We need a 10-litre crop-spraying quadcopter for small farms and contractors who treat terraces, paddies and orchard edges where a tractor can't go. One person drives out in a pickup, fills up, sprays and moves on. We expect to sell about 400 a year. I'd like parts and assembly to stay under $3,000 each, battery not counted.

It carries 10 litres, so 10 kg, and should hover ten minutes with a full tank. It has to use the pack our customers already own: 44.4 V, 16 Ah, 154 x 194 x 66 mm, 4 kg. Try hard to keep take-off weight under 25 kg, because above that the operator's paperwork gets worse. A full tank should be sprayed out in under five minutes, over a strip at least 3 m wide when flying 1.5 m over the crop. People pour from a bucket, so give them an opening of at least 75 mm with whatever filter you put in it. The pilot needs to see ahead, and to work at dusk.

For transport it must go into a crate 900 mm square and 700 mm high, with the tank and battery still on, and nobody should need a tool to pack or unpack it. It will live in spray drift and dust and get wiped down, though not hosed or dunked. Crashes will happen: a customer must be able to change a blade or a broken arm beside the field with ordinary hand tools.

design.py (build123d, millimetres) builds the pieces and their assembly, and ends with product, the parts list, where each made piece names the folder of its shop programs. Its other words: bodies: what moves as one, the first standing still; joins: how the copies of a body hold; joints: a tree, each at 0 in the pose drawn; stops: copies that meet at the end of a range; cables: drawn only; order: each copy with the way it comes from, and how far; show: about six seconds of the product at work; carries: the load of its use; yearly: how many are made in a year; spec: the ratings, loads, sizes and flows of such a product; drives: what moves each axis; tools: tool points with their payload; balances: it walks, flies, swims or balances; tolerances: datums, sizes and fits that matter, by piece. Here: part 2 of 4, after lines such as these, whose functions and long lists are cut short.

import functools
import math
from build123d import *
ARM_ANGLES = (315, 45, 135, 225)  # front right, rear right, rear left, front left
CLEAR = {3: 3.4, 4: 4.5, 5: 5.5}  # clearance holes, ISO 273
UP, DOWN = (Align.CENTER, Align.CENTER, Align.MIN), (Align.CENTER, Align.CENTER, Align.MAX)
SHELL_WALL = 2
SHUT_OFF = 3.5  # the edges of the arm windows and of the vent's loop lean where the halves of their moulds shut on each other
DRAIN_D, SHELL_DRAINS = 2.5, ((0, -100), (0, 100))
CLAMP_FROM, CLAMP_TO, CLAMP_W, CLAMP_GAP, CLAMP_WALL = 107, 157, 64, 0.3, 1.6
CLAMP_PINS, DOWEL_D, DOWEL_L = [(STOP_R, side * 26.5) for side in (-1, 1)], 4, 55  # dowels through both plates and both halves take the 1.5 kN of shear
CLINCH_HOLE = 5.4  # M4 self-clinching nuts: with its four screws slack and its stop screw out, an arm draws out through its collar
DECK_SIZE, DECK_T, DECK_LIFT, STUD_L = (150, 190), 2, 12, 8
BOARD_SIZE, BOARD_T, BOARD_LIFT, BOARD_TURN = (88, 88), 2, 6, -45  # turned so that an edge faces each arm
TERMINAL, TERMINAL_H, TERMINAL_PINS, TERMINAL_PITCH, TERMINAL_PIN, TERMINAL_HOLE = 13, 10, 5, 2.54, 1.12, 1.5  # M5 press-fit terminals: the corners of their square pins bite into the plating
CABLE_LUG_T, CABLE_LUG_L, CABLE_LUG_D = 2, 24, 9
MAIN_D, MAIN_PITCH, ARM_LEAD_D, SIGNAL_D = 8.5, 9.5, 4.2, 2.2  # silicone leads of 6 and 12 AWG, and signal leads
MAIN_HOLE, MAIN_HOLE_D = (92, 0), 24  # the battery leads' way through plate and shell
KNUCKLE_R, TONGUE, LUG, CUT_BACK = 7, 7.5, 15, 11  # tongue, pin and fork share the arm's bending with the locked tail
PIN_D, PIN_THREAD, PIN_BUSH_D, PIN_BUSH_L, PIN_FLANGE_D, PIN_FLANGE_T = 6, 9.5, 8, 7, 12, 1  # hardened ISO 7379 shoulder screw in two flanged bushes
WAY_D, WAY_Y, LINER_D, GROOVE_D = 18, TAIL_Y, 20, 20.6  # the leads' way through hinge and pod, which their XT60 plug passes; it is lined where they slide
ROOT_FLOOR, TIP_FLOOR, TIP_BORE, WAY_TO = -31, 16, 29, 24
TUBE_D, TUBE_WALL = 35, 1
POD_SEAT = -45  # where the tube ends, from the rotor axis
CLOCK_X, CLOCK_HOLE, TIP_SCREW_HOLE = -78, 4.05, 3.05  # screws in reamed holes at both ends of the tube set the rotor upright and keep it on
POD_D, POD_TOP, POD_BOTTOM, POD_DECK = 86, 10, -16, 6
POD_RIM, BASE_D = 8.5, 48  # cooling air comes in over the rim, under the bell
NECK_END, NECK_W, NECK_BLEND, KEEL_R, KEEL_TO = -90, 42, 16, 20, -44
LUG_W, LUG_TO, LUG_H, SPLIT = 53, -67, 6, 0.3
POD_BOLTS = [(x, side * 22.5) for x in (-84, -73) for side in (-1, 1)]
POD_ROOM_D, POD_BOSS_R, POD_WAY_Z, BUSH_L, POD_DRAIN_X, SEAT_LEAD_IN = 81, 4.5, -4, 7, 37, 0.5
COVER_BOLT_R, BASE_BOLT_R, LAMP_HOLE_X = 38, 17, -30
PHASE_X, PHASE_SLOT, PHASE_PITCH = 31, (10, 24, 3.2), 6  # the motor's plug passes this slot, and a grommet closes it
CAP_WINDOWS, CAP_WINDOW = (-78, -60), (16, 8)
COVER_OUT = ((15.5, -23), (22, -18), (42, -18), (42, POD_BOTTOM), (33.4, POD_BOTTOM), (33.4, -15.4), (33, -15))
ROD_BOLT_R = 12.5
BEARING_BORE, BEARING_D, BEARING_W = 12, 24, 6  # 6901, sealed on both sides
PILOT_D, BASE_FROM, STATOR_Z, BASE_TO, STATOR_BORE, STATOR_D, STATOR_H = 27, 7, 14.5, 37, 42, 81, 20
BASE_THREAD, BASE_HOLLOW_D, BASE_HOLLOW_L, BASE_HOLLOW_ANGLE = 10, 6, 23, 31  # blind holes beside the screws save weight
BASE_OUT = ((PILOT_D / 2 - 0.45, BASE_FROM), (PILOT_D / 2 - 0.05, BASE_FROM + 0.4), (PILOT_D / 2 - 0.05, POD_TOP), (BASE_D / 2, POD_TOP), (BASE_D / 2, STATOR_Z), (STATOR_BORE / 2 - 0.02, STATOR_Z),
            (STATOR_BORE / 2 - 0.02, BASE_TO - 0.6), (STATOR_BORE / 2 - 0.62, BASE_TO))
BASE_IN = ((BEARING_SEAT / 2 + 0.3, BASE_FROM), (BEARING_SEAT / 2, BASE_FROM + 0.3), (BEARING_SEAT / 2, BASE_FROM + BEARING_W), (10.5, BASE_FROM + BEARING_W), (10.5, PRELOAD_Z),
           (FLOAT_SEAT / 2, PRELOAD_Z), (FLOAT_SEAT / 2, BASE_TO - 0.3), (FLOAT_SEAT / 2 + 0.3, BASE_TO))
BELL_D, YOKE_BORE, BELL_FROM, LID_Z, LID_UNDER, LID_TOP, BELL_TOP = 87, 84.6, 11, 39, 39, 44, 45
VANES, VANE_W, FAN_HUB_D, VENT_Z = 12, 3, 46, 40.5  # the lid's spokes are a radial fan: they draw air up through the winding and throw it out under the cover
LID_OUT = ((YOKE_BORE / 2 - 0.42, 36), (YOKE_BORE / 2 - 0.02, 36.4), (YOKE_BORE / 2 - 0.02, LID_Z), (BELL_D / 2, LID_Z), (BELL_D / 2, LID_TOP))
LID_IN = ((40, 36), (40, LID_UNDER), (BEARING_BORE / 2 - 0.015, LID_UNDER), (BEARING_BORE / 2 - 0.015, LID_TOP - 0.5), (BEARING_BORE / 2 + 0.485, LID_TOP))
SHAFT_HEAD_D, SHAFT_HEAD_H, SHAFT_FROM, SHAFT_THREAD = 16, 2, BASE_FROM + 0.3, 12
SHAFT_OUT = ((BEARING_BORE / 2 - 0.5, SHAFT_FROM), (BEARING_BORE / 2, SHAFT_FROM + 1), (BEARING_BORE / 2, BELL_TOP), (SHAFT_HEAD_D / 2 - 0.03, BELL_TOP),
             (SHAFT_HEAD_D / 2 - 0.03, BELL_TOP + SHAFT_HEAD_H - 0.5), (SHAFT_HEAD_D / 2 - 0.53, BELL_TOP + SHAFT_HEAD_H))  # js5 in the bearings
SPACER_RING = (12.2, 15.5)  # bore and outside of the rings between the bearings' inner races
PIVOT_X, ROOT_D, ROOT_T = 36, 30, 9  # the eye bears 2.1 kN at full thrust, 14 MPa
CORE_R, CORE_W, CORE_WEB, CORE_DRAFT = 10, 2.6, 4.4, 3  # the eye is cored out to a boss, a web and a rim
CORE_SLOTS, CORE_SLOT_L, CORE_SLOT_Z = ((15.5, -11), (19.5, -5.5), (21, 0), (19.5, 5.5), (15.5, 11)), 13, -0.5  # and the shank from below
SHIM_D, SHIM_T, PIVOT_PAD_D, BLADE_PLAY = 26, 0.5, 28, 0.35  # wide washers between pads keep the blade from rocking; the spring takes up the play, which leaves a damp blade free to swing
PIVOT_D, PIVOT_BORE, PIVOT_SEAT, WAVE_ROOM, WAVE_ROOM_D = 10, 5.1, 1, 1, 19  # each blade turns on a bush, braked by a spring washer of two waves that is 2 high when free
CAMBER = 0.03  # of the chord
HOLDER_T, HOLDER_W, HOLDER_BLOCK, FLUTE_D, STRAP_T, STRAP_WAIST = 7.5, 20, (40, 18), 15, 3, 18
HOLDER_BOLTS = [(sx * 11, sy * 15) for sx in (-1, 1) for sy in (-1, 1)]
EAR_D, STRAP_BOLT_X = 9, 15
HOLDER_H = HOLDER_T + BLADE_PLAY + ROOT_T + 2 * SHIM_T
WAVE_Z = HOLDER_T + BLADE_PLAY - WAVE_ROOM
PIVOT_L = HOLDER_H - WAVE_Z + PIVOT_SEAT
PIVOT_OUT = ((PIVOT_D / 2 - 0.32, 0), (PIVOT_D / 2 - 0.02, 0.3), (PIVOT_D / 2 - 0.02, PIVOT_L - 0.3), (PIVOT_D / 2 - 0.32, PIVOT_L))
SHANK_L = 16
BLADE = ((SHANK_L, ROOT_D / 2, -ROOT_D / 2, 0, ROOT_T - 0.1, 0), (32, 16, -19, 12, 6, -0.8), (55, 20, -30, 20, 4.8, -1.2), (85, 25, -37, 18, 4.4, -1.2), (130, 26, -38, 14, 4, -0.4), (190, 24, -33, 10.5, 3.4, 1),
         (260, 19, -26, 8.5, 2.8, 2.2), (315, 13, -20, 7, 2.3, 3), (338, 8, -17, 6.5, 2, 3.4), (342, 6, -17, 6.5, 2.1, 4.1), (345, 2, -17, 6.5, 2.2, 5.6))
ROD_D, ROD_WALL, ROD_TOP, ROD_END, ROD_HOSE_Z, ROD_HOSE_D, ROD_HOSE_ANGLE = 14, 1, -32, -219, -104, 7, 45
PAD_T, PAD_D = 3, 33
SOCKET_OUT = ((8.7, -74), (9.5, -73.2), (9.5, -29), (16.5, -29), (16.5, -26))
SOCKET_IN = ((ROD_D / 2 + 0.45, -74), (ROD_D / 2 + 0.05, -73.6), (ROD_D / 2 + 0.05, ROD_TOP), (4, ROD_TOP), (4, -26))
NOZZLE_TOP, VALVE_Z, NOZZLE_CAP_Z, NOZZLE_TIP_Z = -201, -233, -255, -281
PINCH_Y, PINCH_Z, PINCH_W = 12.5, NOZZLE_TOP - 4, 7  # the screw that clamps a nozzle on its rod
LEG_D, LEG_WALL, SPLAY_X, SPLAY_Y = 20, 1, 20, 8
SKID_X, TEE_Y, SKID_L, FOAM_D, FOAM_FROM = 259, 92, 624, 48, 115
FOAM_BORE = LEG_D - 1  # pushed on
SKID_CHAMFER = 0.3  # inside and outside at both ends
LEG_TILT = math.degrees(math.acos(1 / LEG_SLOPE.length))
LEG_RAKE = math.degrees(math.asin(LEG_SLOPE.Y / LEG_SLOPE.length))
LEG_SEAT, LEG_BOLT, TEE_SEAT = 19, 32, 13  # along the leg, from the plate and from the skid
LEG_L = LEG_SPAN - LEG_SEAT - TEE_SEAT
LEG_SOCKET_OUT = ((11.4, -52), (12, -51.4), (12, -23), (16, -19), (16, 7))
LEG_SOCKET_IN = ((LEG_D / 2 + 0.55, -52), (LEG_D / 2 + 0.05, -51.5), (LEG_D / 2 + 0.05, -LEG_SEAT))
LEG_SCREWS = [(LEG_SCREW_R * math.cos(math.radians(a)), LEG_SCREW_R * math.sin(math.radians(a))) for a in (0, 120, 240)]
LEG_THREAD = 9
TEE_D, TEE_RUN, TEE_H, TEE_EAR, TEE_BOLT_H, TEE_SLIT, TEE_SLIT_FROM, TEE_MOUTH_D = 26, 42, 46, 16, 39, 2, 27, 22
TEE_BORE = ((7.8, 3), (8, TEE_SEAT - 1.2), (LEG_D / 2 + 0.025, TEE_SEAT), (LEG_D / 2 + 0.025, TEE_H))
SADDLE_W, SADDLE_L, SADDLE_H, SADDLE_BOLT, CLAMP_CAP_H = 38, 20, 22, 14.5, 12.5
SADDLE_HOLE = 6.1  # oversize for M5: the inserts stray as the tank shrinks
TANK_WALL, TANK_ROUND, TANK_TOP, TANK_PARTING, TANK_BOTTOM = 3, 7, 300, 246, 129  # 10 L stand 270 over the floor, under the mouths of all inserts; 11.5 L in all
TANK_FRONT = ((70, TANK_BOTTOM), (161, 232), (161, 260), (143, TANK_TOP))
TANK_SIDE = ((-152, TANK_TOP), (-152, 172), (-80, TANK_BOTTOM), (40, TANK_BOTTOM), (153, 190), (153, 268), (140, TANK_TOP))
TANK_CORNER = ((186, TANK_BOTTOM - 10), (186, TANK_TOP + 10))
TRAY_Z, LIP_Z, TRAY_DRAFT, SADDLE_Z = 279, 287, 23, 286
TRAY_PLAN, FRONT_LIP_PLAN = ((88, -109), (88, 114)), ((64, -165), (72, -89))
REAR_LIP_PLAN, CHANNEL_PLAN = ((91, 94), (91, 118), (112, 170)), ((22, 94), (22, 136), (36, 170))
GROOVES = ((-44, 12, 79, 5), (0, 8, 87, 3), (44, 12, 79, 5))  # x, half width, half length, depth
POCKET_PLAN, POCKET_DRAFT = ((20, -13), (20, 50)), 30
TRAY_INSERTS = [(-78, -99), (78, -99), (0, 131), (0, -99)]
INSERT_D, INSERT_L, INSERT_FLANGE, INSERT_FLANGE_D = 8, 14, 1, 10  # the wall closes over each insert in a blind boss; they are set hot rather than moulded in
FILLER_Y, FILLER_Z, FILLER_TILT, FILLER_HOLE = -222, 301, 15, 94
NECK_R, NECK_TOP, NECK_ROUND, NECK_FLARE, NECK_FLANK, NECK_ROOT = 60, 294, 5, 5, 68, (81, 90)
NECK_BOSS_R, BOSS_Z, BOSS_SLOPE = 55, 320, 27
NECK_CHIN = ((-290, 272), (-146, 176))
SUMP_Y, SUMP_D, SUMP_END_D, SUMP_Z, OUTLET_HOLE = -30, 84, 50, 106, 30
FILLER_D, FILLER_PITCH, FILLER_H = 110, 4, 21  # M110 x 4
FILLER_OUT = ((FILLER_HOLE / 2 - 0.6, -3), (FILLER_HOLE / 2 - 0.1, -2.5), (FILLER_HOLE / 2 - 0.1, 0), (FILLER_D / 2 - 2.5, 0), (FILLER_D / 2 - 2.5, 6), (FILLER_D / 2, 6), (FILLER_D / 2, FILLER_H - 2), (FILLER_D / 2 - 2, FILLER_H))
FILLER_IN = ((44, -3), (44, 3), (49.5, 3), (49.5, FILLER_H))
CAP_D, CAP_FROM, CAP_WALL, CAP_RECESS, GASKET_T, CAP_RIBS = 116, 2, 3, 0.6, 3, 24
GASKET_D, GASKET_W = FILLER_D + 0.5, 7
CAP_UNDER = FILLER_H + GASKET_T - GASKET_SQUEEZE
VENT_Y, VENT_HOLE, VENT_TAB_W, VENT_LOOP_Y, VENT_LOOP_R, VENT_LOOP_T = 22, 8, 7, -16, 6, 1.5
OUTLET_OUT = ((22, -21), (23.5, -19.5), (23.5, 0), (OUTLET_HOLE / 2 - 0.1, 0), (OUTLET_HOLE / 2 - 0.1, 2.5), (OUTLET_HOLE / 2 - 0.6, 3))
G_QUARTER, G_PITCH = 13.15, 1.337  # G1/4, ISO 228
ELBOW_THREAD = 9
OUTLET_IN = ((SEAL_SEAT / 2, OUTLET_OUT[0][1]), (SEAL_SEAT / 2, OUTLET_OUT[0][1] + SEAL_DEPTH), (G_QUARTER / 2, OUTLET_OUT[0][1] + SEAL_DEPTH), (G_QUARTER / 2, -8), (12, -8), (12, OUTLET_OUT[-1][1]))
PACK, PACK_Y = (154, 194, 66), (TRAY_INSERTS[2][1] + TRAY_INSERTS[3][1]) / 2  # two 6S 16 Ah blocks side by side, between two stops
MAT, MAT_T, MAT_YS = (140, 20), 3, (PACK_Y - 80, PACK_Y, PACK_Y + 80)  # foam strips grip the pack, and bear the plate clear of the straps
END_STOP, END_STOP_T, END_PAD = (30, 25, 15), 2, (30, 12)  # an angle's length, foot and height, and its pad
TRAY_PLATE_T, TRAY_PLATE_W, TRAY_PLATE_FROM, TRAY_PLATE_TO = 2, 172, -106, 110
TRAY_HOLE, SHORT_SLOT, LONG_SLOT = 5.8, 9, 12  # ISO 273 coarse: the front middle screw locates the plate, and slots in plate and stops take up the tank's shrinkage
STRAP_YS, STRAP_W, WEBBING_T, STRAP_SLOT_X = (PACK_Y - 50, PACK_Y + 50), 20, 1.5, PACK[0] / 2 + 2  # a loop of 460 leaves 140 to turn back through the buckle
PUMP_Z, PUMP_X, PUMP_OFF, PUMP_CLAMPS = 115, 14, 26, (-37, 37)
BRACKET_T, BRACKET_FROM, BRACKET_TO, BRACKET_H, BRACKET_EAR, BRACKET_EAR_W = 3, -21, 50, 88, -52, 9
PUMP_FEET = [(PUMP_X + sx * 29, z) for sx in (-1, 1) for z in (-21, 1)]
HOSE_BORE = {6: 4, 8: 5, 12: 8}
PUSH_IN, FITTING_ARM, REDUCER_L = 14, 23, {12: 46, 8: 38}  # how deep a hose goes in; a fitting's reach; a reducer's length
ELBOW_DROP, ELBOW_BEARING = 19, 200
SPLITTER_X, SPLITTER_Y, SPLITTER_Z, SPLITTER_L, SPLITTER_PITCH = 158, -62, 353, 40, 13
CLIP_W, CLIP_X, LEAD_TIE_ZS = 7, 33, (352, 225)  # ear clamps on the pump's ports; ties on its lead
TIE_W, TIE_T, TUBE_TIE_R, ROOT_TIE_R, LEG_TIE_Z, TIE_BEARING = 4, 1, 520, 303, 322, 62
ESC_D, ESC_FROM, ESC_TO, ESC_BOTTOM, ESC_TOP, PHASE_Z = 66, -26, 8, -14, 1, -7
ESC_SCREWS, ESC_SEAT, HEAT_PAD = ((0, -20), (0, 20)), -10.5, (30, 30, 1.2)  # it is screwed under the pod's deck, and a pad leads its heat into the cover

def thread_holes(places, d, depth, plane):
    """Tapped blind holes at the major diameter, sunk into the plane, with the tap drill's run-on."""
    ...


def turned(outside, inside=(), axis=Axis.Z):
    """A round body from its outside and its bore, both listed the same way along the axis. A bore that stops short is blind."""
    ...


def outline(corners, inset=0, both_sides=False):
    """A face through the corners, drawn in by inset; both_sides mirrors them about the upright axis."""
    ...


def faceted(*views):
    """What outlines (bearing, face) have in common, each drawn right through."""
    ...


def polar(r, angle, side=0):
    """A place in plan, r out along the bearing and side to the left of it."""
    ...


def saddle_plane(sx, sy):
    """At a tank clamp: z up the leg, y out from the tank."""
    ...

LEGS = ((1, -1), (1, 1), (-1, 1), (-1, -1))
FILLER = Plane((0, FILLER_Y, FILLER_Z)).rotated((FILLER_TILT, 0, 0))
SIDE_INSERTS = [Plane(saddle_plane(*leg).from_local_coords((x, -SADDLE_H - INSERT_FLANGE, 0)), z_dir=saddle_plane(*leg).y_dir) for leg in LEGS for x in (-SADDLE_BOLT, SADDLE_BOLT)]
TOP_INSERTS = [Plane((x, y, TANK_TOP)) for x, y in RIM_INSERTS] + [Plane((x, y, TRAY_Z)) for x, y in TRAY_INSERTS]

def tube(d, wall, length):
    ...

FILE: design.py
# ---------------------------------------------------------------- Drives
COVER_BOLTS = [polar(COVER_BOLT_R, a) for a in ARM_ANGLES]
BASE_BOLTS = [polar(BASE_BOLT_R, a) for a in ARM_ANGLES]
BASE_HOLLOWS = [polar(BASE_BOLT_R, a + side * BASE_HOLLOW_ANGLE) for a in ARM_ANGLES for side in (-1, 1)]
ROD_BOLTS = [(0, -ROD_BOLT_R), (0, ROD_BOLT_R)]


def lug_plan(to):
    """The plan of the tube clamp, from the pod's end to there: a neck with a lug on each side."""
    with BuildSketch() as plan:
        with Locations((NECK_END, 0)):
            Rectangle(to - NECK_END, NECK_W, align=(Align.MIN, Align.CENTER))
            Rectangle(LUG_TO - NECK_END, LUG_W, align=(Align.MIN, Align.CENTER))
        fillet([v for v in plan.vertices() if abs(v.X - LUG_TO) < 0.1 and abs(v.Y) < NECK_W / 2 + 0.1], 4.1)
    return plan.sketch


def pod_plan():
    with BuildSketch() as plan:
        add(lug_plan(0))
        Circle(POD_D / 2)
        fillet([v for v in plan.vertices() if abs(math.hypot(v.X, v.Y) - POD_D / 2) < 0.01 and abs(abs(v.Y) - NECK_W / 2) < 0.01], NECK_BLEND)
        fillet([v for v in plan.vertices() if abs(v.X - NECK_END) < 0.1], 3)
    return plan.sketch


def pod_room():
    with BuildSketch() as room:
        Circle(POD_ROOM_D / 2, mode=Mode.ADD)
        with Locations(*COVER_BOLTS):
            Circle(POD_BOSS_R, mode=Mode.SUBTRACT)
        fillet([v for v in room.vertices() if abs(math.hypot(v.X, v.Y) - POD_ROOM_D / 2) < 0.01 and min(abs(v.X), abs(v.Y)) > 5], 5.2)
    return room.sketch


def make_motor_pod():
    with BuildPart() as pod:
        extrude(Plane.XY.offset(POD_BOTTOM) * pod_plan(), amount=-POD_BOTTOM - SPLIT, dir=(0, 0, 1))
        with BuildSketch(Plane.XY.offset(-SPLIT)):
            Circle(POD_D / 2)
        extrude(amount=POD_RIM + SPLIT)
        Cylinder(BASE_D / 2, POD_TOP, align=UP)
        with BuildSketch(Plane.YZ.offset(NECK_END)):  # the keel under the tube
            Circle(KEEL_R)
            with Locations((0, POD_BOTTOM)):
                Rectangle(2 * KEEL_R, 2 * KEEL_R, align=(Align.CENTER, Align.MAX), mode=Mode.INTERSECT)
        extrude(amount=KEEL_TO - NECK_END)
        extrude(Plane.XY.offset(POD_BOTTOM) * pod_room(), amount=POD_DECK - POD_BOTTOM, dir=(0, 0, 1), mode=Mode.SUBTRACT)
        add(turned(((TUBE_D / 2 + SEAT_LEAD_IN, NECK_END), (TUBE_D / 2, NECK_END + SEAT_LEAD_IN), (TUBE_D / 2, POD_SEAT)), axis=Axis.X), mode=Mode.SUBTRACT)
        with Locations((CLOCK_X, 0)):
            Cylinder(4 / 2, KEEL_R + 1, align=DOWN, mode=Mode.SUBTRACT)
        with BuildSketch(Plane.YZ.offset(POD_SEAT)):
            with Locations((0, POD_WAY_Z)):
                Circle(WAY_D / 2)
        extrude(amount=10, mode=Mode.SUBTRACT)
        with BuildSketch(Plane.XY.offset(POD_DECK)):
            Circle(PILOT_D / 2)
            with Locations(*BASE_BOLTS):
                Circle(CLEAR[4] / 2)
            with Locations((PHASE_X, 0)):
                RectangleRounded(*PHASE_SLOT)
            with Locations(*ESC_SCREWS):
                Circle(3 / 2)
        extrude(amount=POD_TOP - POD_DECK, mode=Mode.SUBTRACT)
        with Locations(*[(x, y, POD_BOTTOM / 2) for x, y in POD_BOLTS]):
            Cylinder(3 / 2, -POD_BOTTOM, mode=Mode.SUBTRACT)
        add(thread_holes(COVER_BOLTS, 3, 8, Plane((0, 0, POD_BOTTOM), z_dir=(0, 0, -1))), mode=Mode.SUBTRACT)
    return pod.part


def pod_cap_section():
    with BuildSketch() as face:
        Circle(KEEL_R)
        Rectangle(LUG_W, 2 * LUG_H)
        Circle(TUBE_D / 2, mode=Mode.SUBTRACT)
        with Locations((0, SPLIT)):
            Rectangle(LUG_W, LUG_W, align=(Align.CENTER, Align.MIN), mode=Mode.INTERSECT)
    return face.sketch


def make_pod_cap():
    with BuildPart() as cap:
        extrude(Plane.YZ.offset(NECK_END) * pod_cap_section(), amount=POD_SEAT - NECK_END, dir=(1, 0, 0))
        extrude(lug_plan(0), amount=KEEL_R, dir=(0, 0, 1), mode=Mode.INTERSECT)
        with BuildSketch():
            with Locations(*POD_BOLTS):
                Circle(CLEAR[3] / 2)
            with Locations(*[(x, 0) for x in CAP_WINDOWS]):
                SlotOverall(*CAP_WINDOW, rotation=90)
        extrude(amount=KEEL_R, mode=Mode.SUBTRACT)
    return cap.part


def make_pod_cover():
    with BuildPart() as cover:
        add(turned(COVER_OUT))
        with BuildSketch(Plane.XY.offset(COVER_OUT[0][1])):
            with Locations(*COVER_BOLTS, (LAMP_HOLE_X, 0)):
                Circle(CLEAR[3] / 2)
            with Locations(*ROD_BOLTS):
                Circle(3 / 2)
            with Locations((POD_DRAIN_X, 0)):
                Circle(DRAIN_D / 2)
        extrude(amount=COVER_OUT[-1][1] - COVER_OUT[0][1], mode=Mode.SUBTRACT)
    return cover.part


def make_motor_base():
    with BuildPart() as base:
        add(turned(BASE_OUT, BASE_IN))
        add(thread_holes(BASE_BOLTS, 4, BASE_THREAD, Plane((0, 0, POD_TOP), z_dir=(0, 0, -1))), mode=Mode.SUBTRACT)
        with Locations(*[(x, y, POD_TOP) for x, y in BASE_HOLLOWS]):
            Cylinder(BASE_HOLLOW_D / 2, BASE_HOLLOW_L, align=UP, mode=Mode.SUBTRACT)
    return base.part


def fan_plan():
    """The air passages between the lid's spokes; they run out through its rim."""
    with BuildSketch() as plan:
        Circle(BELL_D / 2 + 4)
        Circle(FAN_HUB_D / 2, mode=Mode.SUBTRACT)
        with PolarLocations(BELL_D / 2, VANES):
            Rectangle(BELL_D / 2 + 4, VANE_W, mode=Mode.SUBTRACT)
        fillet([v for v in plan.vertices() if math.hypot(v.X, v.Y) < FAN_HUB_D / 2 + 1], 3.2)
    return plan.sketch


def fan_windows():
    with BuildSketch() as plan:
        add(fan_plan())
        Circle(LID_IN[0][0], mode=Mode.INTERSECT)
        fillet([v for v in plan.vertices() if math.hypot(v.X, v.Y) > LID_IN[0][0] - 1], 3.2)
    return plan.sketch


def make_bell_lid():
    with BuildPart() as lid:
        add(turned(LID_OUT, LID_IN))
        extrude(Plane.XY.offset(VENT_Z) * fan_plan(), amount=LID_TOP - VENT_Z, dir=(0, 0, 1), mode=Mode.SUBTRACT)
        with BuildSketch(Plane.XY.offset(LID_UNDER)):  # open to the winding inside the rim
            add(fan_windows())
        extrude(amount=VENT_Z - LID_UNDER, mode=Mode.SUBTRACT)
        with Locations(*[(x, y, LID_UNDER) for x, y in HOLDER_BOLTS]):
            Cylinder(3 / 2, LID_TOP - LID_UNDER, align=UP, mode=Mode.SUBTRACT)
    return lid.part


def make_bell_cover():
    with BuildPart() as cover:
        with BuildSketch():
            Circle(BELL_D / 2)
            Circle(BEARING_BORE / 2 + 0.1, mode=Mode.SUBTRACT)
            with Locations(*HOLDER_BOLTS):
                Circle(CLEAR[3] / 2, mode=Mode.SUBTRACT)
        extrude(amount=BELL_TOP - LID_TOP)
    return cover.part


def make_rotor_shaft():
    with BuildPart() as shaft:
        add(turned(SHAFT_OUT))
        add(thread_holes([(0, 0)], 5, SHAFT_THREAD, Plane((0, 0, SHAFT_FROM), z_dir=(0, 0, -1))), mode=Mode.SUBTRACT)
    return shaft.part


def make_bearing_spacer():
    with BuildPart() as ring:
        add(tube(SPACER_RING[1], (SPACER_RING[1] - SPACER_RING[0]) / 2, BASE_TO - BASE_FROM - 2 * BEARING_W))
    return ring.part


def make_lid_spacer():
    with BuildPart() as ring:
        add(tube(SPACER_RING[1], (SPACER_RING[1] - SPACER_RING[0]) / 2, LID_UNDER - BASE_TO))
    return ring.part


def pivot_bar(waist):
    """A bar with a round pad at each pivot."""
    with BuildSketch() as plan:
        Rectangle(2 * PIVOT_X, waist)
        with Locations((-PIVOT_X, 0), (PIVOT_X, 0)):
            Circle(PIVOT_PAD_D / 2)
        fillet([v for v in plan.vertices() if abs(abs(v.Y) - waist / 2) < 0.01], 6.5)
    return plan.sketch


def holder_plan():
    with BuildSketch() as plan:
        add(pivot_bar(HOLDER_W))
        with Locations(*[(x, 0) for x, y in HOLDER_BOLTS if y > 0]):
            SlotCenterToCenter(2 * HOLDER_BOLTS[-1][1], EAR_D, rotation=90)
        fillet([v for v in plan.vertices() if abs(abs(v.Y) - HOLDER_W / 2) < 0.01 and abs(v.X) < HOLDER_BOLTS[-1][0] + EAR_D], 3.2)
    return plan.sketch


def holder_block():
    """The block between the blades, fluted beside each screw."""
    with BuildSketch() as plan:
        Rectangle(*HOLDER_BLOCK)
        with Locations(*HOLDER_BOLTS):
            Circle(FLUTE_D / 2, mode=Mode.SUBTRACT)
    return plan.sketch


def make_blade_holder():
    with BuildPart() as holder:
        extrude(holder_plan(), amount=HOLDER_T, dir=(0, 0, 1))
        extrude(holder_block(), amount=HOLDER_H, dir=(0, 0, 1))
        with Locations((-PIVOT_X, 0, WAVE_Z), (PIVOT_X, 0, WAVE_Z)):  # room for the spring and a seat for the bush
            Cylinder(WAVE_ROOM_D / 2, WAVE_ROOM, align=UP, mode=Mode.SUBTRACT)
            Cylinder(PIVOT_D / 2, PIVOT_SEAT, align=DOWN, mode=Mode.SUBTRACT)
        with BuildSketch():
            with Locations(*HOLDER_BOLTS):
                Circle(CLEAR[3] / 2)
            with Locations((-PIVOT_X, 0), (PIVOT_X, 0)):
                Circle(5 / 2)
            with Locations((-STRAP_BOLT_X, 0), (STRAP_BOLT_X, 0)):
                Circle(4 / 2)
            Circle(12 / 2)
        extrude(amount=HOLDER_H, mode=Mode.SUBTRACT)
        Cylinder(SHAFT_HEAD_D / 2, SHAFT_HEAD_H + 0.5, align=UP, mode=Mode.SUBTRACT)  # pilot
    return holder.part


def make_blade_strap():
    with BuildPart() as strap:
        with BuildSketch():
            add(pivot_bar(STRAP_WAIST))
            with Locations((-PIVOT_X, 0), (PIVOT_X, 0)):
                Circle(PIVOT_BORE / 2, mode=Mode.SUBTRACT)
            with Locations((-STRAP_BOLT_X, 0), (STRAP_BOLT_X, 0)):
                Circle(CLEAR[4] / 2, mode=Mode.SUBTRACT)
        extrude(amount=STRAP_T)
    return strap.part


def make_pivot_bush():
    with BuildPart() as bush:
        add(turned(PIVOT_OUT, ((PIVOT_BORE / 2, 0), (PIVOT_BORE / 2, PIVOT_L))))
    return bush.part


def chord_point(row, along, up=0):
    """In a blade's section: along its cambered chord from the trailing edge (0) to the leading edge (1), and up from it."""
    x, lead, trail, twist, _, rise = row
    y = trail + along * (lead - trail)
    arch = 4 * CAMBER * (lead - trail) * along * (1 - along) if twist else 0
    return (x, y, rise + y * math.tan(math.radians(twist)) + arch + up)


def aerofoil(row):
    """A section with a round back, a hollow face and a small land at each edge; the first is the shank's."""
    t, land = row[4], 0.45
    back, face = ((0.25, 0.42), (0.5, 0.68), (0.72, 0.76), (0.92, 0.52)), ((0.25, 0.2), (0.5, 0.22), (0.72, 0.24), (0.92, 0.24))
    if row == BLADE[0]:
        land = t / 2 - 1.6
        back = face = ((0.25, 0.44), (0.5, 0.5), (0.72, 0.45), (0.92, 0.31))
    with BuildLine() as edge:
        for way, points in ((1, back), (-1, face)):
            Spline(chord_point(row, 0, way * land), *[chord_point(row, a, way * max(h * t, land)) for a, h in points], chord_point(row, 1, way * land))
        for a in (0, 1):
            Line(chord_point(row, a, -land), chord_point(row, a, land))
    return Face(edge.wire())


def shank_cores():
    with BuildPart() as cores:
        with BuildSketch(Plane.XY.offset(CORE_SLOT_Z)):
            with Locations(*CORE_SLOTS):
                SlotOverall(CORE_SLOT_L, CORE_W)
        extrude(amount=-ROOT_T / 2, taper=-CORE_DRAFT)
    return cores.part


@functools.cache
def blade_body():
    with BuildPart() as blade:
        loft([aerofoil(row) for row in BLADE], ruled=True)
        with BuildSketch():
            Circle(ROOT_D / 2)
            Rectangle(SHANK_L, ROOT_D, align=(Align.MIN, Align.CENTER))
            Circle(PIVOT_D / 2 + 0.1, mode=Mode.SUBTRACT)
        extrude(amount=ROOT_T / 2, both=True)
        lean = ROOT_T / 2 * math.tan(math.radians(CORE_DRAFT))
        for side in (-1, 1):
            add(turned(*[((CORE_R + out * CORE_W / 2, side * CORE_WEB / 2), (CORE_R + out * (CORE_W / 2 + lean), side * (CORE_WEB + ROOT_T) / 2)) for out in (1, -1)]), mode=Mode.SUBTRACT)
        add(shank_cores(), mode=Mode.SUBTRACT)
    return blade.part


def make_blade_ccw():
    with BuildPart() as blade:
        add(blade_body())
    return blade.part


def make_blade_cw():
    with BuildPart() as blade:
        add(blade_body())
        mirror(about=Plane.XZ, mode=Mode.REPLACE)
    return blade.part


# ---------------------------------------------------------------- Drop rods and landing gear
def make_rod_pad():
    with BuildPart() as pad:
        with BuildSketch():
            Circle(PAD_D / 2)
            with Locations(*ROD_BOLTS):
                Circle(CLEAR[3] / 2, mode=Mode.SUBTRACT)
        extrude(amount=PAD_T)
    return pad.part


def make_rod_socket():
    with BuildPart() as socket:
        add(turned(SOCKET_OUT, SOCKET_IN))
        with Locations(*[(x, y, SOCKET_OUT[-1][1]) for x, y in ROD_BOLTS]):
            Cylinder(CLEAR[3] / 2, 8, mode=Mode.SUBTRACT)
    return socket.part


def make_drop_rod():
    with BuildPart() as rod:
        add(tube(ROD_D, ROD_WALL, ROD_TOP - ROD_END))
        with BuildSketch(Plane.YZ):  # where the hose goes in
            with Locations((0, ROD_HOSE_Z - ROD_END)):
                SlotOverall(3 * ROD_HOSE_D, ROD_HOSE_D, rotation=90)
        extrude(amount=-ROD_D, mode=Mode.SUBTRACT)
    return rod.part


SOCKET_FACE = Plane.XY.rotated((0, LEG_TILT, 0))  # the face that bears on the bottom plate


def make_leg_socket():
    with BuildPart() as socket:
        add(turned(LEG_SOCKET_OUT, LEG_SOCKET_IN))
        split(bisect_by=SOCKET_FACE, keep=Keep.BOTTOM)
        add(thread_holes(LEG_SCREWS, 4, LEG_THREAD, SOCKET_FACE), mode=Mode.SUBTRACT)
        with Locations((0, 0, -LEG_BOLT)):
            Cylinder(4.2 / 2, 2 * LEG_D, rotation=(0, 90, 0), mode=Mode.SUBTRACT)
    return socket.part


def make_leg():
    with BuildPart() as leg:
        add(tube(LEG_D, LEG_WALL, LEG_L))
        with Locations((0, 0, LEG_L + LEG_SEAT - LEG_BOLT)):
            Cylinder(4.2 / 2, 2 * LEG_D, rotation=(0, 90, 0), mode=Mode.SUBTRACT)
    return leg.part


def make_skid():
    with BuildPart() as skid:
        add(tube(LEG_D, LEG_WALL, SKID_L))
        chamfer(skid.edges().filter_by(GeomType.CIRCLE), SKID_CHAMFER)
        with Locations((0, 0, SKID_L / 2 - TEE_Y), (0, 0, SKID_L / 2 + TEE_Y)):
            Cylinder(4.2 / 2, 2 * LEG_D, rotation=(0, 90, 0), mode=Mode.SUBTRACT)
    return skid.part


def make_skid_sleeve():
    with BuildPart() as sleeve:
        add(tube(FOAM_D, (FOAM_D - FOAM_BORE) / 2, SKID_L / 2 - FOAM_FROM))
    return sleeve.part


TEE_SKID = Plane.YZ.rotated((0, 0, -LEG_RAKE))  # in the tee: the leg along y, the skid near x
TEE_BOLT = (-TEE_EAR, TEE_BOLT_H)
TEE_MOUTHS = [Plane(along * reach, z_dir=along) for along, reach in ((TEE_SKID.z_dir, TEE_RUN / 2), (-TEE_SKID.z_dir, TEE_RUN / 2), (Vector(0, 1, 0), TEE_H))]

def tee_outside():
    with BuildPart() as tee:
        with BuildSketch(TEE_SKID):
            Circle(TEE_D / 2)
        extrude(amount=TEE_RUN / 2, both=True)
        with BuildSketch(Plane.ZX):
            Circle(TEE_D / 2 - 0.2)
        extrude(amount=TEE_H)
        with BuildSketch():  # the pinch ears
            with Locations((2 - TEE_EAR, TEE_BOLT_H)):
                RectangleRounded(15, 12, 3)
        extrude(amount=5, both=True, taper=2)
        with BuildSketch():
            Circle(5)
        extrude(amount=TEE_D / 2 + 0.5, both=True, taper=2)
    return tee.part


def tee_slit():
    with BuildPart() as slit:
        with Locations((0, TEE_SLIT_FROM, 0)):
            Box(TEE_D, TEE_H, TEE_SLIT, align=(Align.MAX, Align.MIN, Align.CENTER))
    return slit.part


def make_skid_tee():
    with BuildPart() as tee:
        add(tee_outside())
        with Locations(Plane.ZX.location):
            add(turned(TEE_BORE), mode=Mode.SUBTRACT)
        add(tee_slit(), mode=Mode.SUBTRACT)
        with BuildSketch(TEE_SKID):
            Circle(LEG_D / 2 + 0.1)
        extrude(amount=TEE_RUN, both=True, mode=Mode.SUBTRACT)
        with Locations(*[mouth.location for mouth in TEE_MOUTHS]):  # lead-ins
            Cone(TEE_MOUTH_D / 2 - 2, TEE_MOUTH_D / 2, 2, align=DOWN, mode=Mode.SUBTRACT)
        with Locations((0, 0), TEE_BOLT):
            Cylinder(4.2 / 2, 2 * TEE_D, mode=Mode.SUBTRACT)
    return tee.part


def saddle_section(height):
    """Half of a leg clamp; a high one is hollow under the leg."""
    with BuildSketch() as face:
        with Locations((0, (height + CLAMP_GAP) / 2)):
            RectangleRounded(SADDLE_W, height - CLAMP_GAP, 1.5)
        Circle(LEG_D / 2, mode=Mode.SUBTRACT)
        if height > LEG_D:
            with Locations((0, (height + LEG_D / 2) / 2)):
                RectangleRounded(LEG_D - 2, height - LEG_D / 2 - 5, 2, mode=Mode.SUBTRACT)
    return face.sketch


def leg_clamp(height):
    with BuildPart() as clamp:
        extrude(saddle_section(height), amount=SADDLE_L / 2, both=True)
        with Locations((-SADDLE_BOLT, 0), (SADDLE_BOLT, 0)):
            Cylinder(SADDLE_HOLE / 2, 2 * height, rotation=(90, 0, 0), mode=Mode.SUBTRACT)
    return clamp.part


def make_tank_saddle():
    return leg_clamp(SADDLE_H)


def make_leg_clamp():
    return leg_clamp(CLAMP_CAP_H)


def make_pump_bracket():
    with BuildPart() as bracket:
        with BuildSketch():
            with Locations(((BRACKET_FROM + BRACKET_TO) / 2, 0)):
                RectangleRounded(BRACKET_TO - BRACKET_FROM, BRACKET_H, 3)
            with Locations(*[(BRACKET_EAR / 2, z) for z in PUMP_CLAMPS]):
                RectangleRounded(-BRACKET_EAR, BRACKET_EAR_W, 2)
            with Locations(*[(x, z) for x in (BRACKET_EAR + 8, BRACKET_EAR + 22, 28, 42) for z in PUMP_CLAMPS]):
                SlotOverall(11, 4, mode=Mode.SUBTRACT)
            with Locations(*[(x, z) for x in (-SADDLE_BOLT, SADDLE_BOLT) for z in PUMP_CLAMPS]):
                Circle(CLEAR[5] / 2, mode=Mode.SUBTRACT)
            with Locations(*PUMP_FEET):
                Circle(CLEAR[4] / 2, mode=Mode.SUBTRACT)
            with Locations((PUMP_X, 0)):
                RectangleRounded(32, 44, 6, mode=Mode.SUBTRACT)  # window
        extrude(amount=BRACKET_T)
    return bracket.part


# ---------------------------------------------------------------- Tank
def hollow(plane, corners, inset, draft=TRAY_DRAFT, r=5):
    """A drafted hollow with its floor on the plane, grown by inset."""
    grow = inset * math.tan(math.radians(45 - draft / 2))
    with BuildPart() as room:
        with BuildSketch(plane.offset(-inset)) as floor:
            add(outline(corners, -grow, True))
            fillet([v for v in floor.vertices() if not corners[0][1] < v.Y < corners[-1][1]], r + grow)
        extrude(amount=30, taper=-draft)
    return room.part


def neck_plan(inset):
    flank = polar(NECK_R, -NECK_FLARE)
    with BuildSketch(Plane.XY.offset(TANK_BOTTOM)) as plan:
        with Locations((0, FILLER_Y)):
            Circle(NECK_R)
            add(outline([flank, (flank[0] + NECK_FLANK * math.tan(math.radians(NECK_FLARE)), flank[1] + NECK_FLANK), NECK_ROOT], 0, True))
        fillet(plan.vertices().group_by(Axis.Y)[-2], 15)
        if inset:
            offset(amount=-inset, kind=Kind.INTERSECTION)
    return plan.sketch


def tank_neck(inset):
    """The spout: round in front, flaring into the tank, with a conical boss under the filler."""
    (y0, z0), (y1, z1) = NECK_CHIN
    lean = math.tan(math.radians(BOSS_SLOPE))
    crown = NECK_BOSS_R - inset * math.hypot(1, lean)
    with BuildPart() as boss:
        with Locations((0, FILLER_Y, BOSS_Z)):
            Cone(crown + 45 * lean, crown, 45, rotation=(0, 0, -90), align=DOWN)
        extrude(neck_plan(inset), amount=BOSS_Z, dir=(0, 0, 1), mode=Mode.INTERSECT)
    with BuildPart() as neck:
        extrude(neck_plan(inset), amount=NECK_TOP - inset - TANK_BOTTOM, dir=(0, 0, 1))
        fillet(neck.faces().sort_by(Axis.Z)[-1].edges(), NECK_ROUND - inset)
        add(boss.part)
        split(bisect_by=Plane((0, y0, z0), z_dir=(0, z0 - z1, y1 - y0)).offset(inset), keep=Keep.TOP)
        fillet(neck.faces().sort_by(lambda f: f.normal_at().Z)[0].edges(), TANK_ROUND - inset)
        split(bisect_by=FILLER.offset(-inset), keep=Keep.BOTTOM)
        fillet(neck.faces().filter_by(FILLER).sort_by(Axis.Z)[-1].edges(), NECK_ROUND - inset)
    return neck.part


def insert_seat(inset):
    """The room of an insert, or with inset the wall that closes over it."""
    with BuildPart() as seat:
        Cylinder(INSERT_D / 2 + inset, INSERT_L - INSERT_FLANGE + inset, align=DOWN)
        if inset:
            fillet(seat.faces().sort_by(Axis.Z)[0].edges(), inset)
    return seat.part


@functools.cache
def tank_body(inset=0):
    """The tank's outside, or with inset the room in it."""
    corner = outline(TANK_CORNER, inset, True)
    with BuildPart() as tank:
        add(faceted((0, outline(TANK_FRONT, inset, True)), (90, outline(TANK_SIDE, inset)), (45, corner), (135, corner)))
        fillet(tank.edges(), TANK_ROUND - inset)
        for corners, z in ((TRAY_PLAN, TRAY_Z), (REAR_LIP_PLAN, LIP_Z), (CHANNEL_PLAN, TRAY_Z), (FRONT_LIP_PLAN, NECK_TOP)):
            add(hollow(Plane.XY.offset(z), corners, inset), mode=Mode.SUBTRACT)
        for x, wide, long, deep in GROOVES:
            add(hollow(Plane((x, 0, TRAY_Z - deep)), ((wide, -long), (wide, long)), inset, 30, 4), mode=Mode.SUBTRACT)
        for leg in LEGS:  # pockets for the leg clamps
            at = saddle_plane(*leg)
            add(hollow(Plane(at.from_local_coords((0, -SADDLE_H - INSERT_FLANGE, 0)), x_dir=-at.x_dir, z_dir=at.y_dir), POCKET_PLAN, inset, POCKET_DRAFT, 3), mode=Mode.SUBTRACT)
        add(tank_neck(inset))
        lean = (SUMP_D - SUMP_END_D) / 2 / (TANK_BOTTOM - SUMP_Z)
        end = SUMP_END_D / 2 + inset * (lean - math.hypot(1, lean))
        with Locations((0, SUMP_Y, SUMP_Z + inset)):
            Cone(end, end + lean * (TANK_BOTTOM - SUMP_Z + 2), TANK_BOTTOM - SUMP_Z + 2, align=UP)
        with Locations(*[plane.location for plane in TOP_INSERTS + SIDE_INSERTS]):
            add(insert_seat(inset), mode=Mode.SUBTRACT)
    return tank.part


@functools.cache
def make_tank():
    with BuildPart() as tank:
        add(tank_body())
        add(tank_body(TANK_WALL), mode=Mode.SUBTRACT)
        with Locations(FILLER.location):
            Cylinder(FILLER_HOLE / 2, 2 * TANK_WALL + 2, mode=Mode.SUBTRACT)
        with Locations((0, SUMP_Y, SUMP_Z)):
            Cylinder(OUTLET_HOLE / 2, 2 * TANK_WALL + 2, mode=Mode.SUBTRACT)
    return tank.part


def make_filler_neck():
    with BuildPart() as neck:  # welded in after moulding
        add(turned(FILLER_OUT, FILLER_IN))
    return neck.part


def cap_outside():
    top = CAP_UNDER + CAP_WALL
    with BuildPart() as cap:
        add(turned(((CAP_D / 2, CAP_FROM), (CAP_D / 2 - 0.5, top), (CAP_D / 2 - 2, top + 1.5), (CAP_D / 2 - 5, top + 1.5), (CAP_D / 2 - 6, top))))
        with PolarLocations(CAP_D / 2 - 0.6, CAP_RIBS):
            with Locations((0, 0, CAP_FROM)):
                Cone(2.2, 1.7, CAP_UNDER - CAP_FROM - 4, align=UP)
    return cap.part


def make_tank_cap():
    with BuildPart() as cap:
        add(cap_outside())
        Cylinder(FILLER_D / 2, 2 * CAP_UNDER, mode=Mode.SUBTRACT)
        Cylinder(GASKET_D / 2 - GASKET_W, 2 * (CAP_UNDER + CAP_RECESS), mode=Mode.SUBTRACT)  # inside the gasket's seat
        with Locations((0, VENT_Y, CAP_UNDER)):
            Cylinder(VENT_HOLE / 2, 4 * CAP_WALL, mode=Mode.SUBTRACT)
    return cap.part


def make_cap_gasket():
    with BuildPart() as gasket:
        add(tube(GASKET_D, GASKET_W, GASKET_T))
    return gasket.part


def vent_loop(r):
    """The arch of the vent's tether, filled."""
    with BuildPart() as arch:
        with Locations((0, VENT_LOOP_Y, 0)):
            Cylinder(r, 2 * VENT_TAB_W, rotation=(0, 90, 0))
        with BuildSketch(Plane.XZ.offset(-VENT_LOOP_Y)):
            Trapezoid(VENT_TAB_W, 2 * r, 90 - SHUT_OFF, align=(Align.CENTER, Align.MIN))
        extrude(amount=2 * r, both=True, mode=Mode.INTERSECT)
    return arch.part


def make_vent():
    with BuildPart() as vent:
        with BuildSketch():
            Circle(11)
            with Locations((0, 7)):
                SlotOverall(20, VENT_TAB_W, rotation=90)
        extrude(amount=2)
        add(vent_loop(VENT_LOOP_R))
        add(vent_loop(VENT_LOOP_R - VENT_LOOP_T), mode=Mode.SUBTRACT)
        with BuildSketch(Plane.XY.offset(2)):
            Circle(9.5)
        extrude(amount=2, taper=15)
        add(turned(((VENT_HOLE / 2 - 0.6, -CAP_WALL - 3), (VENT_HOLE / 2 + 0.6, CAP_RECESS - CAP_WALL - 0.1), (VENT_HOLE / 2 + 0.15, CAP_RECESS - CAP_WALL - 0.1), (VENT_HOLE / 2 + 0.15, 0))))  # barbed
        Cylinder(1.5 / 2, 8, mode=Mode.SUBTRACT)  # breather
        with Locations((0, 0, 1.5)):
            Cylinder(2, 8, align=DOWN, mode=Mode.SUBTRACT)
    return vent.part


def make_tank_outlet():
    with BuildPart() as outlet:
        add(turned(OUTLET_OUT, OUTLET_IN))
    return outlet.part


def make_battery_plate():
    with BuildPart() as plate:
        with BuildSketch() as plan:
            with Locations((0, (TRAY_PLATE_FROM + TRAY_PLATE_TO) / 2)):
                RectangleRounded(TRAY_PLATE_W, TRAY_PLATE_TO - TRAY_PLATE_FROM, 5)
            with Locations((0, TRAY_INSERTS[2][1] - 12)):
                RectangleRounded(30, 44, 8)
            fillet([v for v in plan.vertices() if abs(v.Y - TRAY_PLATE_TO) < 0.01 and abs(v.X) < 20], 4)
            with Locations(*TRAY_INSERTS[:2]):
                SlotOverall(SHORT_SLOT, TRAY_HOLE, mode=Mode.SUBTRACT)
            with Locations(TRAY_INSERTS[2]):
                SlotOverall(LONG_SLOT, TRAY_HOLE, rotation=90, mode=Mode.SUBTRACT)
            with Locations(TRAY_INSERTS[3]):
                Circle(TRAY_HOLE / 2, mode=Mode.SUBTRACT)
            with Locations(*[(side * STRAP_SLOT_X, y) for side in (-1, 1) for y in STRAP_YS]):
                SlotOverall(STRAP_W + 6, 4, rotation=90, mode=Mode.SUBTRACT)
            for side in (-1, 1):
                with Locations((side * 38, (TRAY_PLATE_FROM + TRAY_PLATE_TO) / 2)):
                    with GridLocations(1, 22, 1, 8):
                        SlotOverall(52, 6, rotation=side * 30, mode=Mode.SUBTRACT)
        extrude(amount=TRAY_PLATE_T)
    return plate.part


END_STOP_SCREW = TRAY_INSERTS[2][1] - PACK_Y - PACK[1] / 2 - MAT_T


def make_battery_stop():
    length, foot, high = END_STOP
    with BuildPart() as stop:
        with BuildSketch(Plane.YZ):
            Rectangle(foot, END_STOP_T, align=Align.MIN)
            Rectangle(END_STOP_T, high, align=Align.MIN)
        extrude(amount=length / 2, both=True)
        with BuildSketch():
            with Locations((0, END_STOP_SCREW)):
                SlotOverall(SHORT_SLOT, TRAY_HOLE, rotation=90)
        extrude(amount=END_STOP_T, mode=Mode.SUBTRACT)
    return stop.part


# ---------------------------------------------------------------- Bought parts
def shank(d, length):
    return ((d * 0.385, -length), (d / 2, -length + d * 0.12), (d / 2, 0))


def make_cap_screw(d, length):
    """ISO 4762."""
    head, key = {3: (5.5, 2.5), 4: (7, 3), 5: (8.5, 4)}[d]
    with BuildPart() as screw:
        add(turned((*shank(d, length), (head / 2, 0), (head / 2, 0.9 * d), (0.45 * head, d))))
        with BuildSketch(Plane.XY.offset(d)):
            RegularPolygon(key / 2, 6, major_radius=False)
        extrude(amount=-0.55 * d, mode=Mode.SUBTRACT)
    return screw.part


def make_button_screw(d, length):
    """ISO 7380."""
    key = {3: 2, 4: 2.5, 5: 3}[d]
    with BuildPart() as screw:
        add(turned((*shank(d, length), (0.95 * d, 0), (0.95 * d, 0.08 * d), (0.86 * d, 0.22 * d), (0.39 * d, 0.55 * d))))
        with BuildSketch(Plane.XY.offset(0.55 * d)):
            RegularPolygon(key / 2, 6, major_radius=False)
        extrude(amount=-0.35 * d, mode=Mode.SUBTRACT)
    return screw.part


def make_tapping_screw():
    with BuildPart() as screw:
        add(turned(((0.3, -9.5), (1.45, -7.2), (1.45, 0), (2.75, 0), (2.75, 1.4), (1.8, 2.4))))
        with Locations((0, 0, 2.4)):
            Box(2.6, 0.6, 2.4, mode=Mode.SUBTRACT)
            Box(0.6, 2.6, 2.4, mode=Mode.SUBTRACT)
    return screw.part


def make_lock_nut(d):
    """ISO 10511."""
    flats, high, whole = {3: (5.5, 2.4, 4), 4: (7, 3.2, 5), 5: (8, 4.7, 6.2)}[d]
    with BuildPart() as nut:
        with BuildSketch():
            RegularPolygon(flats / 2, 6, major_radius=False)
        extrude(amount=high)
        with Locations((0, 0, high)):
            Cone(0.47 * flats, 0.4 * flats, whole - high, align=UP)
        Cylinder(d / 2, whole, align=UP, mode=Mode.SUBTRACT)
    return nut.part


def make_ring(bore, outside, thick):
    return tube(outside, (outside - bore) / 2, thick)


def make_shoulder_screw():
    """ISO 7379."""
    with BuildPart() as screw:
        add(turned((*shank(5, 2 * LUG + PIN_THREAD)[:2], (5 / 2, -2 * LUG), (PIN_D / 2 - 0.01, -2 * LUG), (PIN_D / 2 - 0.01, 0), (5, 0), (5, 4), (4.5, 4.5))))
        with BuildSketch(Plane.XY.offset(4.5)):
            RegularPolygon(3 / 2, 6, major_radius=False)
        extrude(amount=-2.5, mode=Mode.SUBTRACT)
    return screw.part


def make_hinge_bush():
    """Its flange stands on z = 0, and is chamfered to lead the tongue into the fork."""
    r, bore = PIN_BUSH_D / 2 + 0.015, PIN_D / 2 + 0.005
    with BuildPart() as bush:
        add(turned(((r - 0.3, -PIN_BUSH_L), (r, 0.5 - PIN_BUSH_L), (r, 0), (PIN_FLANGE_D / 2, 0), (PIN_FLANGE_D / 2, PIN_FLANGE_T - 0.5), (PIN_FLANGE_D / 2 - 0.5, PIN_FLANGE_T)), ((bore, -PIN_BUSH_L), (bore, PIN_FLANGE_T))))
    return bush.part


def make_lead_liner():
    with BuildPart() as liner:
        add(make_ring(WAY_D, LINER_D + 0.08, -CUT_BACK - ROOT_FLOOR))
        chamfer(liner.edges().filter_by(GeomType.CIRCLE), 0.4)
    return liner.part


def make_dowel():
    """ISO 2338."""
    with BuildPart() as pin:
        Cylinder(DOWEL_D / 2, DOWEL_L, align=UP)
        chamfer(pin.edges().filter_by(GeomType.CIRCLE), 0.4)
    return pin.part


def make_clinch_nut():
    with BuildPart() as nut:
        add(turned(((CLINCH_HOLE / 2, -0.9), (CLINCH_HOLE / 2, 0), (7.9 / 2, 0), (7.9 / 2, 2)), ((4 / 2, -0.9), (4 / 2, 2))))
    return nut.part


def make_grommet(hole, wall):
    """For a hole of that size in a wall that stands on z = 0."""
    r = hole / 2
    with BuildPart() as grommet:
        add(turned(((r + 1, -1.5), (r + 2, 0), (r, 0), (r, wall), (r + 2, wall), (r + 1, wall + 1.5)), ((r - 1.5, -1.5), (r - 1.5, wall + 1.5))))
    return grommet.part


def make_main_grommet():
    """It closes round the two battery leads."""
    with BuildPart() as grommet:
        add(make_grommet(MAIN_HOLE_D, SHELL_WALL))
        with BuildSketch():
            Circle(MAIN_HOLE_D / 2 - 1)
            with GridLocations(1, MAIN_PITCH, 1, 2):
                Circle(MAIN_D / 2, mode=Mode.SUBTRACT)
        extrude(amount=SHELL_WALL)
    return grommet.part


def make_phase_grommet():
    with BuildPart() as grommet:
        for z, thick, lip in ((POD_DECK - 1, 1, 1), (POD_DECK, POD_RIM - POD_DECK, 0), (POD_RIM, 1, 1)):
            with BuildSketch(Plane.XY.offset(z)):
                RectangleRounded(PHASE_SLOT[0] + 2 * lip, PHASE_SLOT[1] + 2 * lip, PHASE_SLOT[2] + lip)
                with GridLocations(1, PHASE_PITCH, 1, 3):
                    Circle(ARM_LEAD_D / 2, mode=Mode.SUBTRACT)
            extrude(amount=thick)
    return grommet.part


def make_main_terminal():
    with BuildPart() as terminal:
        Box(TERMINAL, TERMINAL, TERMINAL_H, align=UP)
        with GridLocations(TERMINAL_PITCH, TERMINAL_PITCH, TERMINAL_PINS, TERMINAL_PINS):
            Box(TERMINAL_PIN, TERMINAL_PIN, BOARD_T + 1.5, align=DOWN)
        with Locations((0, 0, TERMINAL_H)):
            Cylinder(5 / 2, TERMINAL_H - 0.5, align=DOWN, mode=Mode.SUBTRACT)
    return terminal.part


def make_cable_lug():
    """Its lead leaves toward +x."""
    with BuildPart() as lug:
        with BuildSketch():
            with Locations((4, 0)):
                SlotOverall(20, 12)
            Circle(5.3 / 2, mode=Mode.SUBTRACT)
        extrude(amount=CABLE_LUG_T)
        with Locations((0, 0, CABLE_LUG_D / 2 + 0.5)):
            add(turned(((3, 8), (CABLE_LUG_D / 2, 11), (CABLE_LUG_D / 2, CABLE_LUG_L)), axis=Axis.X))
    return lug.part


def make_standoff(length):
    with BuildPart() as post:
        with BuildSketch():
            RegularPolygon(5.5 / 2, 6, major_radius=False)
        extrude(amount=length)
        Cylinder(3 / 2, STUD_L, align=DOWN)
        with Locations((0, 0, length)):
            Cylinder(3 / 2, min(length - 1, 7), align=DOWN, mode=Mode.SUBTRACT)
    return post.part


def make_stator():
    """36 wound teeth."""
    with BuildPart() as stator:
        with BuildSketch(Plane.XY.offset(STATOR_Z)):
            Circle(26)
            with PolarLocations(33, 36):
                Rectangle(15.2, 2.4)
            with PolarLocations(STATOR_D / 2 - 0.6, 36):
                Rectangle(1.2, 5.4)
            Circle(STATOR_D / 2, mode=Mode.INTERSECT)
            Circle(STATOR_BORE / 2, mode=Mode.SUBTRACT)
        extrude(amount=STATOR_H)
        with BuildSketch(Plane.XY.offset(STATOR_Z - 3)):
            with PolarLocations(33, 36):
                Rectangle(11, 4.4)
        extrude(amount=STATOR_H + 6)
    return stator.part


def make_magnet_ring():
    """A steel yoke with 40 magnets."""
    with BuildPart() as ring:
        with BuildSketch(Plane.XY.offset(BELL_FROM)):
            Circle(BELL_D / 2)
            Circle(YOKE_BORE / 2, mode=Mode.SUBTRACT)
        extrude(amount=LID_Z - BELL_FROM)
        with BuildSketch(Plane.XY.offset(STATOR_Z)):
            with PolarLocations(STATOR_D / 2 + 1.2, 40):
                Rectangle(1.6, 5.2)
        extrude(amount=STATOR_H)
    return ring.part


def make_speed_controller():
    """Potted on a heat plate, with two feet, and the motor's socket toward +x."""
    with BuildPart() as esc:
        with BuildSketch(Plane.XY.offset(ESC_BOTTOM)):
            Circle(ESC_D / 2)
            with Locations((ESC_FROM, 0)):
                Rectangle(ESC_TO - ESC_FROM, ESC_D, align=(Align.MIN, Align.CENTER), mode=Mode.INTERSECT)
        extrude(amount=ESC_TOP - ESC_BOTTOM)
        with Locations(*[(x, y, ESC_BOTTOM) for x, y in ESC_SCREWS]):
            Cylinder(3.5, POD_DECK - ESC_BOTTOM, align=UP)
            Cylinder(CLEAR[3] / 2, POD_DECK - ESC_BOTTOM, align=UP, mode=Mode.SUBTRACT)
            Cylinder(3.1, ESC_SEAT - ESC_BOTTOM, align=UP, mode=Mode.SUBTRACT)
        extrude(Plane.YZ.offset(ESC_TO) * Pos(0, PHASE_Z) * plug_section(MR60[0] - 2, MR60[1] - 2), amount=7, dir=(-1, 0, 0), mode=Mode.SUBTRACT)
    return esc.part


def make_position_lamp():
    with BuildPart() as lamp:
        with BuildSketch(Plane.XY.offset(-18)):
            with Locations((-44, 0)):
                RectangleRounded(38, 18, 5)
        extrude(amount=-9)
        fillet(lamp.faces().sort_by(Axis.Z)[0].edges(), 2.5)
        with BuildSketch(Plane.YZ.offset(KEEL_TO + 0.2)):
            Circle(KEEL_R)
        extrude(amount=-30, mode=Mode.SUBTRACT)
        with Locations((LAMP_HOLE_X, 0, -18)):  # the lead's moulded outlet lines the cover's hole
            Cylinder(CLEAR[3] / 2 - 0.1, 3.5, align=UP)
    return lamp.part


def barb(hose):
    """A hose tail along z, with a ridge that stretches the hose by a tenth."""
    r = HOSE_BORE[hose] / 2
    return turned(((r, 0), (r, PUSH_IN - 4), (1.1 * r, PUSH_IN - 4), (0.9 * r, PUSH_IN)))


def make_nozzle_body():
    """With a slit socket for the rod, a barb in it, and the anti-drip valve toward +x."""
    with BuildPart() as body:
        add(turned(((8, NOZZLE_CAP_Z - 10), (8, NOZZLE_CAP_Z), (11, NOZZLE_CAP_Z), (11, NOZZLE_CAP_Z + 3), (8.5, NOZZLE_CAP_Z + 5), (8.5, ROD_END - 3), (11.5, ROD_END - 3), (11.5, ROD_END), (9.5, ROD_END),
                    (9.5, NOZZLE_TOP))))
        with BuildSketch(Plane.YZ):
            with Locations((PINCH_Y - 2.5, PINCH_Z)):
                RectangleRounded(12, 8, 3)
            with Locations((PINCH_Y, PINCH_Z)):
                Circle(3.2 / 2, mode=Mode.SUBTRACT)
        extrude(amount=PINCH_W / 2, both=True)
        with Locations((0, 0, ROD_END + 3)):
            Box(1.2, 2 * PINCH_Y, NOZZLE_TOP - ROD_END, align=(Align.CENTER, Align.MIN, Align.MIN), mode=Mode.SUBTRACT)
        with Locations((0, 0, VALVE_Z)):
            add(turned(((10, 0), (10, 12), (14, 13), (14, 29), (9, 31), (9, 40), (7, 42)), axis=Axis.X))
        with BuildSketch(Plane.YZ.offset(14)):
            with Locations((0, VALVE_Z)):
                with PolarLocations(14, 6):
                    Circle(2.4)
        extrude(amount=14)
        with Locations((0, 0, ROD_END)):
            Cylinder(ROD_D / 2, NOZZLE_TOP - ROD_END, align=UP, mode=Mode.SUBTRACT)
            add(barb(6))
            Cylinder(1.25, 100, mode=Mode.SUBTRACT)
    return body.part


def make_nozzle_cap():
    """A bayonet cap with two wings, round its flat-fan tip."""
    with BuildPart() as cap:
        add(turned(((4, NOZZLE_TIP_Z), (5.5, NOZZLE_TIP_Z + 4), (9, NOZZLE_TIP_Z + 5), (11, NOZZLE_CAP_Z - 13), (14, NOZZLE_CAP_Z - 10), (14, NOZZLE_CAP_Z - 1), (13, NOZZLE_CAP_Z))))
        extrude(Plane.YZ * outline([(17, NOZZLE_TIP_Z + 5), (18, NOZZLE_CAP_Z - 8), (13, NOZZLE_CAP_Z - 2)], 0, True), amount=1.5, both=True)
        with Locations((0, 0, NOZZLE_CAP_Z)):
            Cylinder(8, 10, align=DOWN, mode=Mode.SUBTRACT)
            Cylinder(0.75, 60, mode=Mode.SUBTRACT)
        with Locations((0, 0, NOZZLE_TIP_Z)):
            Box(12, 1.2, 4, mode=Mode.SUBTRACT)
    return cap.part


def fitting(*mouths, passages=()):
    """A push-in fitting. A mouth is (hose, from, way, length); passages join the mouths' roots."""
    with BuildPart() as body:
        for d, root, way, length in mouths:
            with Locations(Plane(root, z_dir=way).location):
                add(turned(((d / 2 + 1.8, 0), (d / 2 + 1.8, length - PUSH_IN - 2), (d / 2 + 3, length - PUSH_IN), (d / 2 + 3, length - 3), (d / 2 + 1.2, length - 3), (d / 2 + 1.2, length - 1.5),
                            (d / 2 + 3.2, length - 1.5), (d / 2 + 3.2, length))))
        for part in passages:
            add(part)
        for d, root, way, length in mouths:
            with Locations(Plane(root, z_dir=way).location):
                add(turned(((HOSE_BORE[d] / 2, -2), (HOSE_BORE[d] / 2, length - PUSH_IN), (d / 2, length - PUSH_IN), (d / 2, length))), mode=Mode.SUBTRACT)
    return body.part


def make_reducer(d, to):
    return fitting((d, (0, 0, 0), (0, 0, 1), REDUCER_L[d] / 2), (to, (0, 0, 0), (0, 0, -1), REDUCER_L[d] / 2))


def make_tee_fitting():
    return fitting((8, (0, 0, 0), (0, 0, 1), FITTING_ARM), (8, (0, 0, 0), (0, 0, -1), FITTING_ARM), (12, (1, 0, 0), (1, 0, 0), FITTING_ARM))


def make_elbow():
    """G1/4 above, 8 mm hose toward +x."""
    with BuildPart() as stem:
        add(turned(((5, -ELBOW_DROP - 7), (7, -ELBOW_DROP - 5), (7, -1), (9.5, -1), (9.5, 0), (G_QUARTER / 2, 0), (G_QUARTER / 2, ELBOW_THREAD))))
        with BuildSketch():
            RegularPolygon(17 / 2, 6, major_radius=False)
        extrude(amount=-5)
        with Locations((0, 0, -ELBOW_DROP - 2.5)):
            Cylinder(3, 40, align=UP, mode=Mode.SUBTRACT)
    return fitting((8, (4, 0, -ELBOW_DROP), (1, 0, 0), FITTING_ARM - 4), passages=[stem.part])


def make_o_ring(bore, cord):
    with BuildPart() as ring:
        Torus((bore + cord) / 2, cord / 2)
    return ring.part


def make_splitter():
    """A Y piece: one hose below, two above."""
    middle = SPLITTER_L / 2
    with BuildPart() as chamber:
        with BuildSketch(Plane.XY.offset(middle - 3)):
            SlotCenterToCenter(SPLITTER_PITCH, 13, rotation=90)
        extrude(amount=6)
        with BuildSketch(Plane.XY.offset(middle - 1.5)):
            SlotCenterToCenter(SPLITTER_PITCH, 6, rotation=90)
        extrude(amount=3, mode=Mode.SUBTRACT)
    return fitting((8, (0, 0, middle - 2), (0, 0, -1), middle - 2), *[(8, (0, side * SPLITTER_PITCH / 2, middle + 2), (0, 0, 1), middle - 2) for side in (-1, 1)], passages=[chamber.part])


def make_hose(d, start, leave, vias, end, arrive, lead=(40, 34)):
    """A hose that runs straight where it is pushed in, and between that rounds each corner as widely as it can."""
    start, leave, end, arrive = Vector(start), Vector(leave).normalized(), Vector(end), Vector(arrive).normalized()
    corners = [start, start + leave * lead[0], *map(Vector, vias), end - arrive * lead[1], end]
    room = [lead[0] - PUSH_IN - 1, *[0.48 * (b - a).length for a, b in zip(corners[1:-2], corners[2:-1])], lead[1] - PUSH_IN - 1]
    with BuildPart() as hose:
        with BuildLine() as path:
            reached = start
            for k, corner in enumerate(corners[1:-1]):
                coming, going, reach = (corner - corners[k]).normalized(), (corners[k + 2] - corner).normalized(), min(room[k:k + 2])
                Line(reached, corner - coming * reach)
                TangentArc(corner - coming * reach, reached := corner + going * reach, tangent=coming)
            Line(reached, end)
        with BuildSketch(Plane(start, z_dir=leave)):
            Circle(d / 2)
            Circle(HOSE_BORE[d] / 2, mode=Mode.SUBTRACT)
        sweep(path=path.wire())
    return hose.part


def make_cable_tie(d, reach, hose=8.4):
    """Round a tube and a hose that lies so far toward +x; its head is beyond the hose."""
    def loop(grow):
        r, small = d / 2 + grow, hose / 2 + grow
        angle = math.degrees(math.acos((r - small) / reach))
        with BuildSketch() as face:
            Circle(r)
            with Locations((reach, 0)):
                Circle(small)
            add(outline([polar(r, -angle), (reach + polar(small, -angle)[0], polar(small, -angle)[1]), (reach + polar(small, angle)[0], polar(small, angle)[1]), polar(r, angle)]))
        return face.sketch
    with BuildPart() as tie:
        extrude(loop(TIE_T), amount=TIE_W / 2, both=True)
        with Locations((reach + hose / 2 + 2.5, 0)):
            Box(4.5, 5, TIE_W + 2)
        extrude(loop(0), amount=TIE_W, both=True, mode=Mode.SUBTRACT)
    return tie.part


def make_hose_clip():
    """An ear clamp as pinched on a 12 mm hose; the ear stands toward +y."""
    with BuildPart() as clip:
        with BuildSketch():
            Circle(12 / 2 + 0.4)
            with Locations((0, 7.2)):
                RectangleRounded(5, 3.6, 0.8)
            Circle(12 / 2 - 0.2, mode=Mode.SUBTRACT)
            with Locations((0, 7.5)):
                Rectangle(3.8, 1.8, mode=Mode.SUBTRACT)
        extrude(amount=CLIP_W / 2, both=True)
    return clip.part
